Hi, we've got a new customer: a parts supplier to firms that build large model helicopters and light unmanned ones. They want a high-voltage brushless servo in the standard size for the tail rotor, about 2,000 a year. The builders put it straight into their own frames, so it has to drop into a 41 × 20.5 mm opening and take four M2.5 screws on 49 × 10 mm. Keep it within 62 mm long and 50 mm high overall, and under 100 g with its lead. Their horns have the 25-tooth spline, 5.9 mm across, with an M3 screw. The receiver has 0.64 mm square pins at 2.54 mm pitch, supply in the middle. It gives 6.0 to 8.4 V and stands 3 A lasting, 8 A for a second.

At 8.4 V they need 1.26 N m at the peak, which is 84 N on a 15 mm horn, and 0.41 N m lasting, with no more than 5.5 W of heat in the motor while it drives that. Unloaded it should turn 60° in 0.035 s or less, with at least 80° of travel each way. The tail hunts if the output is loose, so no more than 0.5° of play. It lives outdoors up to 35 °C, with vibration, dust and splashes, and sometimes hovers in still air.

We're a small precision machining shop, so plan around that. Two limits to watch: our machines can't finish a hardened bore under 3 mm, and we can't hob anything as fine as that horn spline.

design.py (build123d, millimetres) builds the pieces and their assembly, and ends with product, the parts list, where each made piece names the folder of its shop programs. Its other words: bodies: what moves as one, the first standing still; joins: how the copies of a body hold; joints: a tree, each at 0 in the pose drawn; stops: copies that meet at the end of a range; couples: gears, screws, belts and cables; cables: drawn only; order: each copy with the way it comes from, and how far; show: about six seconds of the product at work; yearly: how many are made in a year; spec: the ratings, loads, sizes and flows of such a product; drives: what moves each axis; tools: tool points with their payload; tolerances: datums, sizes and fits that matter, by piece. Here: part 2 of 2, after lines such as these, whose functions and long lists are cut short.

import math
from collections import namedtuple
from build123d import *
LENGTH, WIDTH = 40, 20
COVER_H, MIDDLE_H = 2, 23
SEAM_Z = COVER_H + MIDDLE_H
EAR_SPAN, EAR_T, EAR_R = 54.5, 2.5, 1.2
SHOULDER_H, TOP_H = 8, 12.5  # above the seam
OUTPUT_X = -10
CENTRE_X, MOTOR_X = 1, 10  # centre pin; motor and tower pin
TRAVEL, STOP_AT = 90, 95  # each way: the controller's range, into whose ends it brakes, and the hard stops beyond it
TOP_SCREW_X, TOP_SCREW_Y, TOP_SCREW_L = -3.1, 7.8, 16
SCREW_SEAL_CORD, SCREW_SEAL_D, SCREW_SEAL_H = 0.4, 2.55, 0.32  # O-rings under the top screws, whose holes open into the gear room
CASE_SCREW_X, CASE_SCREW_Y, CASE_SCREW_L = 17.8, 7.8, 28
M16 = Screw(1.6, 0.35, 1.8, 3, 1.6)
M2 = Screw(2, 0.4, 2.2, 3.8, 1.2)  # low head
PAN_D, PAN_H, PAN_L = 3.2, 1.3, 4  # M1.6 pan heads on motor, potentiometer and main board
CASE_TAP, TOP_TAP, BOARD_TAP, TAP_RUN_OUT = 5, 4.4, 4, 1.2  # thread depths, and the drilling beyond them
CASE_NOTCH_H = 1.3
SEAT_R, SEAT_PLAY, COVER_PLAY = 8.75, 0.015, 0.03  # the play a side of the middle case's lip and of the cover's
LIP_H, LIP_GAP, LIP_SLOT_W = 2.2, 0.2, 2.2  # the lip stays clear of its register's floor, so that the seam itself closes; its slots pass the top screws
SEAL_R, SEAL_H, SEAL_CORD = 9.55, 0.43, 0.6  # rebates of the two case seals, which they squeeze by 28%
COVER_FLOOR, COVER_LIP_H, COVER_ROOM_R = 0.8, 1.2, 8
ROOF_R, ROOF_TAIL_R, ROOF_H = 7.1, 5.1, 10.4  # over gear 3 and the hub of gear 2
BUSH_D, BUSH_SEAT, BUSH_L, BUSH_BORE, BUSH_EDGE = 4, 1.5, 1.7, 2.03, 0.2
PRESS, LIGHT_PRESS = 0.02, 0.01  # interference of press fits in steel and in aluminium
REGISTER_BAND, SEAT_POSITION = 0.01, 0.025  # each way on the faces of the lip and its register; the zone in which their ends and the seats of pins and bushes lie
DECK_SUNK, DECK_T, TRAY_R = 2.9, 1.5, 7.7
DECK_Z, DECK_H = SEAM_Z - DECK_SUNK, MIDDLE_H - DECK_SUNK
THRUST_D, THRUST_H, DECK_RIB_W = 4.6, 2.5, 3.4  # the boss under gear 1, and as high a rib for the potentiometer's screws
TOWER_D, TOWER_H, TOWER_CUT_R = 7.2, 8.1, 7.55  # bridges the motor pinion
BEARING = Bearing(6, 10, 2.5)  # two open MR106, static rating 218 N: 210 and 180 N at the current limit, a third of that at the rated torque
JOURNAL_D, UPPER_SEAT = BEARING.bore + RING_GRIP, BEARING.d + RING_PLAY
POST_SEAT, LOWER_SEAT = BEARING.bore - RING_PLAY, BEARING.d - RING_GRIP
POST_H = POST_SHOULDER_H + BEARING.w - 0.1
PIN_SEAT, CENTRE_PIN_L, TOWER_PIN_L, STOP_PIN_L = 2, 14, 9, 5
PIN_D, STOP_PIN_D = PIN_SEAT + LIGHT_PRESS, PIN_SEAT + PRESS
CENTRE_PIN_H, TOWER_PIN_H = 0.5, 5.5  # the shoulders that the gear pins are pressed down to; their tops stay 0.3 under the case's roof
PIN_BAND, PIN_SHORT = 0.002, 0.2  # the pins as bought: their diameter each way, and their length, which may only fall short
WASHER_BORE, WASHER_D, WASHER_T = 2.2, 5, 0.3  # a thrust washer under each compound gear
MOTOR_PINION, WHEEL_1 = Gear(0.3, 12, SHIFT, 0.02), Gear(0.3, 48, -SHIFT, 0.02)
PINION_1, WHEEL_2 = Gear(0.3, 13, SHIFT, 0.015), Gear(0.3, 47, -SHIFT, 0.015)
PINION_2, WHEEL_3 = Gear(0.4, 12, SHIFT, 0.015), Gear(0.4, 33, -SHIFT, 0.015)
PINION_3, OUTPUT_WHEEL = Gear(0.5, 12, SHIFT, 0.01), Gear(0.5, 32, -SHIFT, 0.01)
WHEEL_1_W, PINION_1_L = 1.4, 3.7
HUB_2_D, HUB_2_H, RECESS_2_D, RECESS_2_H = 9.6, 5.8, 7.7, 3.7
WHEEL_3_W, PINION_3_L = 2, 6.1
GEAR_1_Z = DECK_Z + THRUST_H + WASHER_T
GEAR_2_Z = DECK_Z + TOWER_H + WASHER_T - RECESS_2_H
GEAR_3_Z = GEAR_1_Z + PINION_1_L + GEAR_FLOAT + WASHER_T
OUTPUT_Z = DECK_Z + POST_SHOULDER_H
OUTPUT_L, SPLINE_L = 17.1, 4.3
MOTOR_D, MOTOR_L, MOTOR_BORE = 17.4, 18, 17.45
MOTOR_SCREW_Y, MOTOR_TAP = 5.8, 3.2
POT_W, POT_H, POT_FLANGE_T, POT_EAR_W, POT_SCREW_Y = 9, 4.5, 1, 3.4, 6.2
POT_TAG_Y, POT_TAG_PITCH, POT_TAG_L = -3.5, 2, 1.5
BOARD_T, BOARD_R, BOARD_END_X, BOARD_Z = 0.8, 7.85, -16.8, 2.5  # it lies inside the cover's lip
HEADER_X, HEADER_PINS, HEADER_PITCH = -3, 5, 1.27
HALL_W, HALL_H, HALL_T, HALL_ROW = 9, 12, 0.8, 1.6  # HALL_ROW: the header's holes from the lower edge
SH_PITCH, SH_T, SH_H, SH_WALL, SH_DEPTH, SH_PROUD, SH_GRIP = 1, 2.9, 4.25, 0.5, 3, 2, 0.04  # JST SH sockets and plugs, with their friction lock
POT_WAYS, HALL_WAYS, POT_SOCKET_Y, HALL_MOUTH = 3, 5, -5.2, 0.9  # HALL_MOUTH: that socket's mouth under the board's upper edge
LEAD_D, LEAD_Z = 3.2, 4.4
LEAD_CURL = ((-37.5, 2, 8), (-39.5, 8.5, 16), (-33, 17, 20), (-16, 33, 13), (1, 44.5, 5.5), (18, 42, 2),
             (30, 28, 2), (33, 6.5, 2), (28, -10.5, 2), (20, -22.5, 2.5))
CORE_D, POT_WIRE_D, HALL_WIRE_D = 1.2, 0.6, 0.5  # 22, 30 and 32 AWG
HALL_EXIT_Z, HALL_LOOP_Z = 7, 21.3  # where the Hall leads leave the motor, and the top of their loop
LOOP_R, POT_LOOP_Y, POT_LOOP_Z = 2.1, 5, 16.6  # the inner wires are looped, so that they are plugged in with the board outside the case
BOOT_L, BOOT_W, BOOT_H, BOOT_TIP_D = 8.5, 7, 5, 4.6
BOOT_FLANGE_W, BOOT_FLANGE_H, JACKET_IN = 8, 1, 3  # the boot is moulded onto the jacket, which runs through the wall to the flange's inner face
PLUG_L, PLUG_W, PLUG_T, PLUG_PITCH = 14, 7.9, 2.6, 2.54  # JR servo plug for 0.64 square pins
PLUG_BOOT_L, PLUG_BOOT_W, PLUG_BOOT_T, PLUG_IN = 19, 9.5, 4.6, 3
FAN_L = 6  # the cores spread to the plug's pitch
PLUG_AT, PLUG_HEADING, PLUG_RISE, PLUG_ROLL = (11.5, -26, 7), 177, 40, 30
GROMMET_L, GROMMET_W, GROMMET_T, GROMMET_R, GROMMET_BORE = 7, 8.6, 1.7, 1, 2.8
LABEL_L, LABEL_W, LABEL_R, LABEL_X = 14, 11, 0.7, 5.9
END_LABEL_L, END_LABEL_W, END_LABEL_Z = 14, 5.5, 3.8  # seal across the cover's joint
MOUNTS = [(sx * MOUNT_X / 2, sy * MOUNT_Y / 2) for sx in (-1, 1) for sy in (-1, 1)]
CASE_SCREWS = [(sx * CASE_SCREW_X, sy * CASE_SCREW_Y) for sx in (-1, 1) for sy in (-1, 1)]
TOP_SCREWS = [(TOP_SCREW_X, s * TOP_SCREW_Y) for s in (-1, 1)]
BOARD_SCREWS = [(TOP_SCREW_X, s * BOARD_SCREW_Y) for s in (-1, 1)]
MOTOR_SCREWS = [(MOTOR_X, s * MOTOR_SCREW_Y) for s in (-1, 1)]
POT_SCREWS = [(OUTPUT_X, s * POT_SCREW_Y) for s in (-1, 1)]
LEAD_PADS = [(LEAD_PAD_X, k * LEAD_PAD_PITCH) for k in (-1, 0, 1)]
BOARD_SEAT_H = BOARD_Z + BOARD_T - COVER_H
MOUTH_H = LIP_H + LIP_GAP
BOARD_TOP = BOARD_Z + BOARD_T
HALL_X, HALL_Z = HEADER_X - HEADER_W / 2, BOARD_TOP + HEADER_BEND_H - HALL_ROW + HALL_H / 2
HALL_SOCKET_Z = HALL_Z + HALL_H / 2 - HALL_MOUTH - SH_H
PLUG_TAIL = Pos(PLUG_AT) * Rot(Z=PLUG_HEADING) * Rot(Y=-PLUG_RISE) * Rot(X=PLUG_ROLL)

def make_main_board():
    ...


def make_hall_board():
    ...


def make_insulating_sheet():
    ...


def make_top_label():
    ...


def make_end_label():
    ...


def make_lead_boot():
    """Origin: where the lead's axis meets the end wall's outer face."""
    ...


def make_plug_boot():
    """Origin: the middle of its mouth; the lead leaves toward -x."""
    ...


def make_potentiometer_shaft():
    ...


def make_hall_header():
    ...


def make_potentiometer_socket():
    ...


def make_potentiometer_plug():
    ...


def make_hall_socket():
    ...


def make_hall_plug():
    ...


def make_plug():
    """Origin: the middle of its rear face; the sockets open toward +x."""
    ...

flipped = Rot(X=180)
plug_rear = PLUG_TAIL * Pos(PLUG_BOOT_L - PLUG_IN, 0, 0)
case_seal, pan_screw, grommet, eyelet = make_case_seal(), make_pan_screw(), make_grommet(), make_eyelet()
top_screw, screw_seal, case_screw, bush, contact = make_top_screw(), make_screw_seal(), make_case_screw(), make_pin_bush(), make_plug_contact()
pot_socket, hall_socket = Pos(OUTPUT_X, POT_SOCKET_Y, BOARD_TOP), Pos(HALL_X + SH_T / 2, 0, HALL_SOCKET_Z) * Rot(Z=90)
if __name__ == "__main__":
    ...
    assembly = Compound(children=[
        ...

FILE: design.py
        Location((OUTPUT_X, 0, DECK_Z)) * make_potentiometer_shaft(),  # Potentiometer shaft-1
        *[Location((*at, DECK_Z + DECK_T)) * pan_screw for at in MOTOR_SCREWS],  # Motor screw
        *[Location((*at, DECK_Z - POT_FLANGE_T)) * flipped * pan_screw for at in POT_SCREWS],  # Potentiometer screw
        *[Location((*at, SEAM_Z + TOP_H - M16.head_h)) * top_screw for at in TOP_SCREWS],  # Top screw
        *[Location((*at, SEAM_Z + TOP_H - M16.head_h - SCREW_SEAL_H / 2)) * screw_seal for at in TOP_SCREWS],  # Screw seal
        *[Location((*at, CASE_NOTCH_H)) * flipped * case_screw for at in CASE_SCREWS],  # Case screw
        Location((0, 0, BOARD_Z)) * make_main_board(),  # Main board-1
        *[Location((*at, BOARD_Z)) * flipped * pan_screw for at in BOARD_SCREWS],  # Board screw
        pot_socket * make_potentiometer_socket(),  # Potentiometer socket-1
        pot_socket * make_potentiometer_plug(),  # Potentiometer plug-1
        Location((HEADER_X, 0, BOARD_TOP)) * make_hall_header(),  # Hall header-1
        Location(Plane((HALL_X - HALL_T, 0, HALL_Z), x_dir=(0, 1, 0), z_dir=(1, 0, 0))) * make_hall_board(),  # Hall board-1
        hall_socket * make_hall_socket(),  # Hall socket-1
        hall_socket * make_hall_plug(),  # Hall plug-1
        Location((0, 0, COVER_FLOOR)) * make_insulating_sheet(),  # Insulating sheet-1
        Location((-LENGTH / 2, 0, LEAD_Z)) * make_lead_boot(),  # Lead boot-1
        PLUG_TAIL * Pos(PLUG_BOOT_L, 0, 0) * make_plug_boot(),  # Plug boot-1
        plug_rear * make_plug(),  # Plug-1
        *[plug_rear * Pos(0, k * PLUG_PITCH, 0) * contact for k in (-1, 0, 1)],  # Plug contact
        *[Location((x, y, SEAM_Z + EAR_T / 2), 0 if x > 0 else 180) * grommet for x, y in MOUNTS],  # Grommet
        *[Location((*at, SEAM_Z - GROMMET_T)) * eyelet for at in MOUNTS],  # Eyelet
        Location((LABEL_X, 0, SEAM_Z + TOP_H)) * make_top_label(),  # Top label-1
        Location(Plane.YZ.shift_origin((0, 0, END_LABEL_Z)).offset(LENGTH / 2)) * make_end_label(),  # End label-1
    ])


# Drive figures
STAGES = ((OUTPUT_WHEEL, PINION_3), (WHEEL_3, PINION_2), (WHEEL_2, PINION_1), (WHEEL_1, MOTOR_PINION))
RATIO = math.prod(wheel.teeth / pinion.teeth for wheel, pinion in STAGES)
VOLTS, STALL_AMPS, MOTOR_RPM, MOTOR_STALL = 8.4, 7.7, 34500, 0.018  # the bare motor
GREASE = "synthetic gear grease with PTFE, NLGI 2"
EFFICIENCY = 0.81  # of gears, pins and seal with that grease, at a friction of 0.08
PEAK_AMPS, LASTING_AMPS = 6.28, 2.5  # the controller holds the motor to the first, reversals included, and after 1 s to the second, which the plug's 3 A contacts bear
DERATE_C, FLOOR_C = 70, 85  # at the motor's rear cap: the limit falls from the first to 2.1 A at the second, and never lower, so that the tail can always be driven
TORQUE_PER_AMP = MOTOR_STALL / STALL_AMPS * RATIO * EFFICIENCY
STALL_TORQUE = round(PEAK_AMPS * TORQUE_PER_AMP, 2)
RATED_TORQUE = 0.41  # 2.04 A to drive it, and 1.35 A (2 W) to hold it, since the train's friction then helps
RATED_WATTS = round(VOLTS / STALL_AMPS * (RATED_TORQUE / TORQUE_PER_AMP) ** 2, 1)  # the cold winding's loss while it drives the rated torque; 5.4 W at 70 °C
HORN_R, HORN_Z = 15, OUTPUT_Z + OUTPUT_L

ALUMINIUM, GEAR_STEEL, PINION_STEEL = "aluminium 6061-T6", "alloy steel 42CrMo4", "case-hardening steel 16MnCr5"
ANODISED = "#141618 anodised aluminium"
MOTOR = f"brushless inner-rotor servo motor 17.4 x 18 with Hall sensors and knurled 2 mm shaft, {VOLTS} V 13 W, {MOTOR_RPM} rpm, {1000 * MOTOR_STALL:g} mN m and {STALL_AMPS} A at stall"
POT = "servo potentiometer 5k linear, 220 degrees, split and flatted 3 mm shaft"
PLUG = "JR servo plug, 3 sockets at 2.54, gold-plated crimp contacts"
BEARING_NAME = "ball bearing MR106 6 x 10 x 2.5, greased"


def thread(size, at, z0, z1, male=False):
    return {"male": male, "d": size.d, "pitch": size.pitch, "from": [*at, z0], "to": [*at, z1]}


def made(folder, material, finish, **more):
    return {"folder": folder, "material": material, "finish": finish, **more}


def bought(name, material, finish, grams, **more):
    return {"bought": name, "material": material, "finish": finish, "grams": grams, **more}


def hardened_pin(d, length):
    return bought(f"hardened and ground dowel pin, oversize, {d:g} x {length}, steel, diameter +-{PIN_BAND}, length +0/-{PIN_SHORT}",
                  "hardened steel, 60 HRC", "ground steel", round(0.025 * length, 2))


def case_bands(joint_z, register_r, register_z, bearing, centre, tower):
    """The bands of a gearbox half: its oval register and three seats, each (diameter, height, fit), from the joint face, the bearing seat and the oval's side."""
    seats = [{"at": [x + d / 2, 0, z], "size": fit} for x, (d, z, fit) in zip((OUTPUT_X, CENTRE_X, MOTOR_X), (bearing, centre, tower))]
    sides = [{"at": [0, side * register_r, register_z], "place": REGISTER_BAND} for side in (-1, 1)]
    ends = [{"at": [x + math.copysign(register_r, x), 0, register_z], "size": [-2 * REGISTER_BAND, 2 * REGISTER_BAND]} for x in (OUTPUT_X, MOTOR_X)]
    return {"datums": [[0, (SEAL_R + WIDTH / 2) / 2, joint_z], seats[0]["at"], sides[0]["at"]],
            "features": [seats[0], *sides, *[{**feature, "position": SEAT_POSITION} for feature in seats[1:] + ends]]}


def hinge(name, x, z, **more):
    return {"name": name, "type": "hinge", "on": "case", "moves": name, "at": [x, 0, z], "axis": [0, 0, 1], **more}


def copies(name, count):
    return [f"{name}-{k + 1}" for k in range(count)]


def put(names, way=None, travel=20):
    names = [names] if isinstance(names, str) else names
    return {"put": names, "from": way, "travel": travel} if way else {"put": names}


def greased(names):
    """Put on from above, with grease on its teeth, in its bore or on its lip."""
    return {**put(names, ABOVE), "grease": GREASE}


def cable(d, finish, *points):
    return {"d": d, "finish": finish, "through": [["case", list(at), list(way)] for at, way in points]}


def in_plug(x, y=0):
    """A point so far beyond the plug boot's tail, heading toward the plug."""
    return (PLUG_TAIL * Pos(x, y, 0)).position, PLUG_WAY


def jacket():
    curl = [Vector(at) for at in ((-LENGTH / 2 - BOOT_L, 0, LEAD_Z), *LEAD_CURL, PLUG_AT)]
    bends = [(b, (b - a).normalized() + (c - b).normalized()) for a, b, c in zip(curl, curl[1:], curl[2:])]
    return cable(LEAD_D, "black rubber", ((JACKET_END_X, 0, LEAD_Z), BACK), (curl[0], BACK), *bends, in_plug(0), in_plug(PLUG_BOOT_L - PLUG_IN - FAN_L))


def lead_cores(k, finish):
    """The two ends of one core beyond the jacket: laid on its pad on top of the board, and crimped in its contact."""
    (x, y), side = LEAD_PADS[k + 1], k * CORE_D * 0.6
    return (cable(CORE_D, finish, ((JACKET_END_X, side, LEAD_Z + CORE_D * (0.6 - abs(k))), (1, 0.4 * k, 0)), ((x, y, BOARD_TOP + CORE_D / 2), (1, 0.5 * k, 0.6 * (abs(k) - 1)))),
            cable(CORE_D, finish, in_plug(PLUG_BOOT_L - PLUG_IN - FAN_L, side), in_plug(PLUG_BOOT_L - PLUG_IN + 1, k * PLUG_PITCH)))


def pot_wire(k, finish):
    tag, x, low = OUTPUT_X + k * POT_TAG_PITCH, OUTPUT_X + k * SH_PITCH, POT_LOOP_Z - 2 * LOOP_R
    return cable(POT_WIRE_D, finish, ((tag, POT_TAG_Y, POT_LOOP_Z), LEFT), ((x, POT_LOOP_Y, POT_LOOP_Z), LEFT), ((x, POT_LOOP_Y + LOOP_R, POT_LOOP_Z - LOOP_R), BELOW),
                 ((x, POT_LOOP_Y, low), RIGHT), ((x, POT_SOCKET_Y + LOOP_R, low), RIGHT), ((x, POT_SOCKET_Y, low - LOOP_R), BELOW),
                 ((x, POT_SOCKET_Y, BOARD_TOP + SH_H + SH_PROUD), BELOW))


def hall_lead(k):
    y, plug_x = k * SH_PITCH, HALL_X + SH_T / 2
    start, rise_x, r = MOTOR_X - math.sqrt(MOTOR_D ** 2 / 4 - y ** 2), MOTOR_X - MOTOR_D / 2 - 3.2 * HALL_WIRE_D, 3.2 * HALL_WIRE_D
    return cable(HALL_WIRE_D, "white plastic", ((start, y, HALL_EXIT_Z), BACK), ((rise_x, y, HALL_EXIT_Z + start - rise_x), ABOVE), ((rise_x, y, HALL_SOCKET_Z + SH_H), ABOVE),
                 ((plug_x + 2 * r, y, HALL_LOOP_Z - r), ABOVE), ((plug_x + r, y, HALL_LOOP_Z), BACK), ((plug_x, y, HALL_LOOP_Z - r), BELOW),
                 ((plug_x, y, HALL_SOCKET_Z + SH_H + SH_PROUD), BELOW))


ABOVE, BELOW, ON, BACK, LEFT, RIGHT = [0, 0, 1], [0, 0, -1], [1, 0, 0], [-1, 0, 0], [0, 1, 0], [0, -1, 0]
PLUG_WAY, JACKET_END_X = Plane(PLUG_TAIL).x_dir, JACKET_IN - LENGTH / 2
CORES = {-1: "#5a3820 plastic", 0: "red plastic", 1: "orange plastic"}  # ground, supply, signal

product = {
    "name": "High-voltage brushless tail servo",
    "yearly": 2000,
    "pieces": {
        "Top case": made("top_case", ALUMINIUM, ANODISED, threads=[thread(M2, at, 0, CASE_TAP) for at in CASE_SCREWS]),
        "Middle case": made("middle_case", ALUMINIUM, ANODISED, threads=[
            *[thread(M16, at, DECK_H + DECK_T, DECK_H + DECK_T - TOP_TAP) for at in TOP_SCREWS],
            *[thread(M16, at, DECK_H, DECK_H + THRUST_H) for at in POT_SCREWS],
            *[thread(M16, at, BOARD_SEAT_H, BOARD_SEAT_H + BOARD_TAP) for at in BOARD_SCREWS]]),
        "Bottom cover": made("bottom_cover", ALUMINIUM, ANODISED),
        "Pin bush": made("pin_bush", "brass C360", "brass"),
        "Motor pinion": made("motor_pinion", GEAR_STEEL, "steel"),
        "First wheel": made("first_wheel", GEAR_STEEL, "steel"),
        "First pinion": made("first_pinion", PINION_STEEL, "steel"),
        "Second wheel": made("second_wheel", GEAR_STEEL, "steel"),
        "Second pinion": made("second_pinion", PINION_STEEL, "steel"),
        "Third wheel": made("third_wheel", GEAR_STEEL, "steel"),
        "Third pinion": made("third_pinion", PINION_STEEL, "steel"),
        "Output gear": made("output_gear", PINION_STEEL, "#55504a blackened steel"),
        "Main board": made("main_board", "FR4", "green"),
        "Hall board": made("hall_board", "FR4", "green"),
        "Insulating sheet": made("insulating_sheet", "PET", "white plastic"),
        "Top label": made("top_label", "PET", "#d2bc50 plastic"),
        "End label": made("end_label", "PET", "#d8dad4 plastic"),
        "Grommet": made("grommet", "rubber NBR", "black rubber"),
        "Lead boot": made("lead_boot", "TPE", "black rubber"),
        "Plug boot": made("plug_boot", "TPE", "black rubber"),
        "Motor": bought(MOTOR, "steel, copper", "nickel", 19.5, threads=[thread(M16, (0, y), 0, -MOTOR_TAP) for _, y in MOTOR_SCREWS]),
        "Motor rotor": bought(MOTOR, "steel", "steel", 0.5),  # the shaft alone; its magnet is counted with the motor
        "Potentiometer": bought(POT, "PBT", "black plastic", 0.9),
        "Potentiometer shaft": bought(POT, "stainless steel", "steel", 0.5),
        "Upper bearing inner ring": bought(BEARING_NAME, "bearing steel", "steel", 0.2),
        "Upper bearing outer ring": bought(BEARING_NAME, "bearing steel", "steel", 0.4),
        "Lower bearing inner ring": bought(BEARING_NAME, "bearing steel", "steel", 0.2),
        "Lower bearing outer ring": bought(BEARING_NAME, "bearing steel", "steel", 0.4),
        "Centre pin": hardened_pin(PIN_D, CENTRE_PIN_L),
        "Tower pin": hardened_pin(PIN_D, TOWER_PIN_L),
        "Stop pin": hardened_pin(STOP_PIN_D, STOP_PIN_L),
        "Thrust washer": bought(f"ptfe washer M2, {WASHER_BORE} x {WASHER_D} x {WASHER_T}", "ptfe", "white plastic", 0.01),
        "Shaft seal": {"bought": "ORING 6x0.8", "material": "rubber NBR"},
        "Case seal": bought(f"O-ring 30 x {SEAL_CORD}, NBR", "rubber NBR", "black rubber", 0.03),
        "Screw seal": {"bought": f"ORING {M16.d}x{SCREW_SEAL_CORD}", "material": "rubber NBR"},
        "Top screw": {"bought": f"ISO4762 M1.6x{TOP_SCREW_L}", "finish": "blackened steel"},
        "Case screw": bought(f"low head socket screw M2 x {CASE_SCREW_L}", "steel", "blackened steel", 0.7, threads=[thread(M2, (0, 0), 0, -CASE_SCREW_L, True)]),
        "Motor screw": {"bought": f"ISO7045 M1.6x{PAN_L}"},
        "Potentiometer screw": {"bought": f"ISO7045 M1.6x{PAN_L}"},
        "Board screw": {"bought": f"ISO7045 M1.6x{PAN_L}"},
        "Potentiometer socket": bought("JST SH socket BM03B-SRSS-TB, 3 ways, top entry", "nylon", "white plastic", 0.06),
        "Potentiometer plug": bought("JST SH plug SHR-03V-S-B, 3 crimp contacts", "nylon", "white plastic", 0.04),
        "Hall socket": bought("JST SH socket SM05B-SRSS-TB, 5 ways, side entry", "nylon", "white plastic", 0.09),
        "Hall plug": bought("JST SH plug SHR-05V-S-B, 5 crimp contacts", "nylon", "white plastic", 0.06),
        "Hall header": bought("pin header 1x5, 1.27 mm pitch, right angle", "brass, nylon", "black plastic", 0.1),
        "Eyelet": bought("servo mounting eyelet 3 x 5, rim 5, brass", "brass", "brass", 0.11),
        "Plug": bought(PLUG, "nylon", "black plastic", 0.25),
        "Plug contact": bought(PLUG, "phosphor bronze", "gold", 0.07),
    },
    "tolerances": {
        "Middle case": case_bands(MIDDLE_H, SEAT_R - SEAT_PLAY, MIDDLE_H + LIP_H / 2, (POST_SEAT, DECK_H + POST_H - BEARING.w / 2, "js7"),
                                  (PIN_SEAT, DECK_H + (CENTRE_PIN_H + THRUST_H) / 2, "H7"), (PIN_SEAT, DECK_H + (TOWER_PIN_H + TOWER_H) / 2, "H7")),
        "Top case": case_bands(0, SEAT_R, MOUTH_H / 2, (UPPER_SEAT, ROOF_H + BEARING.w / 2, "JS6"), *2 * [(BUSH_D, ROOF_H + BUSH_SEAT / 2, "JS7")]),
        "Pin bush": {"features": [{"at": [(BUSH_D + LIGHT_PRESS) / 2, 0, BUSH_L / 2], "size": "js6"}]},
    },
    "bodies": {
        "case": ["Middle case-1"],
        "output": ["Output gear-1", "Stop pin-1", "Upper bearing inner ring-1", "Lower bearing outer ring-1", "Potentiometer shaft-1"],
        "gear 3": ["Third wheel-1", "Third pinion-1"],
        "gear 2": ["Second wheel-1", "Second pinion-1"],
        "gear 1": ["First wheel-1", "First pinion-1"],
        "rotor": ["Motor rotor-1", "Motor pinion-1"],
    },
    "joins": [
        ["Motor pinion-1", "Motor rotor-1", "press"],
        # the presses from here to the bushes also get retaining compound
        *[[f"{n} pinion-1", f"{n} wheel-1", "press"] for n in ("First", "Second", "Third")],
        ["Stop pin-1", "Output gear-1", "press"],
        ["Centre pin-1", "Middle case-1", "press"],
        ["Tower pin-1", "Middle case-1", "press"],
        *[[bush, "Top case-1", "press"] for bush in copies("Pin bush", 2)],
        ["Upper bearing inner ring-1", "Output gear-1", "press"],
        ["Lower bearing outer ring-1", "Output gear-1", "press"],
        ["Main board-1", "Motor-1", "solder"],
        ["Potentiometer socket-1", "Main board-1", "solder"],
        ["Hall socket-1", "Hall board-1", "solder"],
        *[[f"{name} plug-1", f"{name} socket-1", "press"] for name in ("Potentiometer", "Hall")],
        ["Hall header-1", "Main board-1", "solder"],
        ["Hall board-1", "Hall header-1", "solder"],
        ["Insulating sheet-1", "Bottom cover-1", "glue"],
        ["Top label-1", "Top case-1", "glue"],
        ["End label-1", "Middle case-1", "glue"],
        ["Lead boot-1", "Middle case-1", "clamp"],  # the case screws draw the cover down on it
        ["Plug boot-1", "Plug-1", "overmould"],
        *[[grommet, "Top case-1", "snap"] for grommet in copies("Grommet", 4)],
        *[[eyelet, grommet, "press"] for eyelet, grommet in zip(copies("Eyelet", 4), copies("Grommet", 4))],
    ],
    "joints": [
        hinge("output", OUTPUT_X, SEAM_Z + ROOF_H, range=[-TRAVEL, TRAVEL]),
        hinge("gear 3", CENTRE_X, GEAR_3_Z + PINION_3_L / 2),
        hinge("gear 2", MOTOR_X, GEAR_2_Z + HUB_2_H),
        hinge("gear 1", CENTRE_X, GEAR_1_Z + PINION_1_L / 2),
        hinge("rotor", MOTOR_X, DECK_Z),
    ],
    "stops": [{"joint": "output", "at": at, "between": ["Stop pin-1", "Top case-1"]} for at in (-STOP_AT, STOP_AT)],
    "couples": [
        {"follows": follows, "drive": drive, "ratio": -wheel.teeth / pinion.teeth, "between": between}
        for (wheel, pinion), (follows, drive, between) in zip(STAGES, (
            ("gear 3", "output", ["Third pinion-1", "Output gear-1"]),
            ("gear 2", "gear 3", ["Second pinion-1", "Third wheel-1"]),
            ("gear 1", "gear 2", ["First pinion-1", "Second wheel-1"]),
            ("rotor", "gear 1", ["Motor pinion-1", "First wheel-1"])))
    ],
    "drives": [{"joint": "output", "by": ["Motor-1", "Motor rotor-1"], "rated": RATED_TORQUE, "peak": STALL_TORQUE,
                "speed": round(MOTOR_RPM * 6 / RATIO), "brake": False,
                "limits": {"peak_amps": PEAK_AMPS, "lasting_amps": LASTING_AMPS, "motor_celsius": [DERATE_C, FLOOR_C]}}],
    # Rails: VBAT, 6.0 to 8.4 V, 6.28 A at most and 2.5 A lasting, from the receiver through the plug's middle contact and the lead to J1 of the main board;
    #   +3V3, 25 mA, from the regulator U2, for the controller U1, the amplifier U3, the potentiometer and the Hall sensors. Cutting VBAT stops the drive.
    # Motor: half bridges Q1 to Q6; its three phase pins are soldered into M1. No brake.
    # Current: all three bridges return through the shunt R11; U3 amplifies its drop for U1, whose converter's watchdog ends each pulse at the limit.
    # Temperature: the thermistor R13 lies in thermal compound against the motor's rear cap, and U1 reads it.
    # Hall sensors: five leads and their plug to the Hall board, then its header J3, to three inputs of U1.
    # Potentiometer: three wires and their plug to J2, the wiper to the 12-bit converter of U1.
    # Command: the lead's signal core, through R8 to a timer input of U1.
    "cables": [jacket(), *[end for core in CORES.items() for end in lead_cores(*core)], *[pot_wire(*wire) for wire in CORES.items()], *map(hall_lead, range(-2, 3))],
    "order": [
        {"group": "motor", "steps": [put(["Motor-1", "Motor rotor-1"]), put("Motor pinion-1", ABOVE)]},
        # each compound gear is pressed, honed in a chuck that holds it by its teeth, and rolled against a master gear for run-out
        {"group": "gear 1", "steps": [put("First wheel-1"), put("First pinion-1", ABOVE)]},
        {"group": "gear 2", "steps": [put("Second wheel-1"), put("Second pinion-1", ABOVE)]},
        {"group": "gear 3", "steps": [put("Third wheel-1"), put("Third pinion-1", BELOW)]},
        {"group": "output", "steps": [put("Output gear-1"), put("Stop pin-1", ABOVE), put(["Lower bearing inner ring-1", "Lower bearing outer ring-1"], BELOW)]},
        {"group": "top", "steps": [put("Top case-1"), put(copies("Pin bush", 2), BELOW)]},
        {"group": "hall", "steps": [put("Hall board-1"), put("Hall socket-1", ON), put("Hall header-1", ON)]},
        # the lead's cores are soldered to the board at the bench, and the two plugs go in just before it enters the case
        {"group": "boards", "steps": [
            put("Main board-1"), put("Potentiometer socket-1", ABOVE), put("@hall", ABOVE), put(["Potentiometer plug-1", "Hall plug-1"], ABOVE)]},
        {"group": "cover", "steps": [put("Bottom cover-1"), put("Insulating sheet-1", ABOVE), put("Case seal-2", ABOVE)]},
        {"group": "plug", "steps": [put(["Plug-1", *copies("Plug contact", 3)]), put("Plug boot-1", list(-PLUG_WAY))]},
        put("Middle case-1"), put(["Centre pin-1", "Tower pin-1"], ABOVE),
        # thermal compound fills the gap between the motor and its bore
        put("@motor", BELOW, 30), put(copies("Motor screw", 2), ABOVE),
        put(["Potentiometer-1", "Potentiometer shaft-1"], BELOW, 35), put(copies("Potentiometer screw", 2), BELOW, 30),
        # 0.3 g of grease in all, on every tooth, pin, washer and seal
        *map(greased, ("Thrust washer-1", "@gear 1", "Thrust washer-2", "@gear 2", "Thrust washer-3", "@output", "@gear 3")),
        # a sleeve and a screw in the horn's thread draw the upper bearing on by its inner ring; the shaft seal, still unsqueezed, passes clear of the spline
        put(["Upper bearing inner ring-1", "Upper bearing outer ring-1"], ABOVE), greased("Shaft seal-1"),
        greased("Case seal-1"), put("@top", ABOVE, 25), put(copies("Screw seal", 2), ABOVE), put(copies("Top screw", 2), ABOVE, 25),
        # boot, plug and boards are one harness and go in together; only the lead ties them, so each has a step
        put("Lead boot-1", BELOW), put("@boards", BELOW, 25), put(copies("Board screw", 2), BELOW), put("@plug", ABOVE, 40),
        put("@cover", BELOW), put(copies("Case screw", 4), BELOW, 35),
        put("Top label-1", ABOVE), put("End label-1", ON),
        put(copies("Grommet", 4)[:2], BACK), put(copies("Grommet", 4)[2:], ON), put(copies("Eyelet", 4), BELOW, 10),
    ],
    "show": [{"move": {"output": angle}, "seconds": seconds} for angle, seconds in ((45, 0.8), (-45, 1), (85, 1.4), (-85, 1.8), (0, 1))],
    "tools": [{"on": "Output gear-1", "at": [OUTPUT_X, -HORN_R, HORN_Z], "payload_kg": round(RATED_TORQUE / HORN_R / 0.00981, 1)}],
    "spec": {"grams": 84, "volts": VOLTS, "watts": RATED_WATTS,
             "mates": [["Output gear-1", "M3"]],
             "loads": [{"joint": "output", "newton_metres": STALL_TORQUE},
                       {"on": "Output gear-1", "newtons": round(1000 * STALL_TORQUE / HORN_R), "way": [1, 0, 0], "at": [OUTPUT_X, 0, HORN_Z]}]},
}
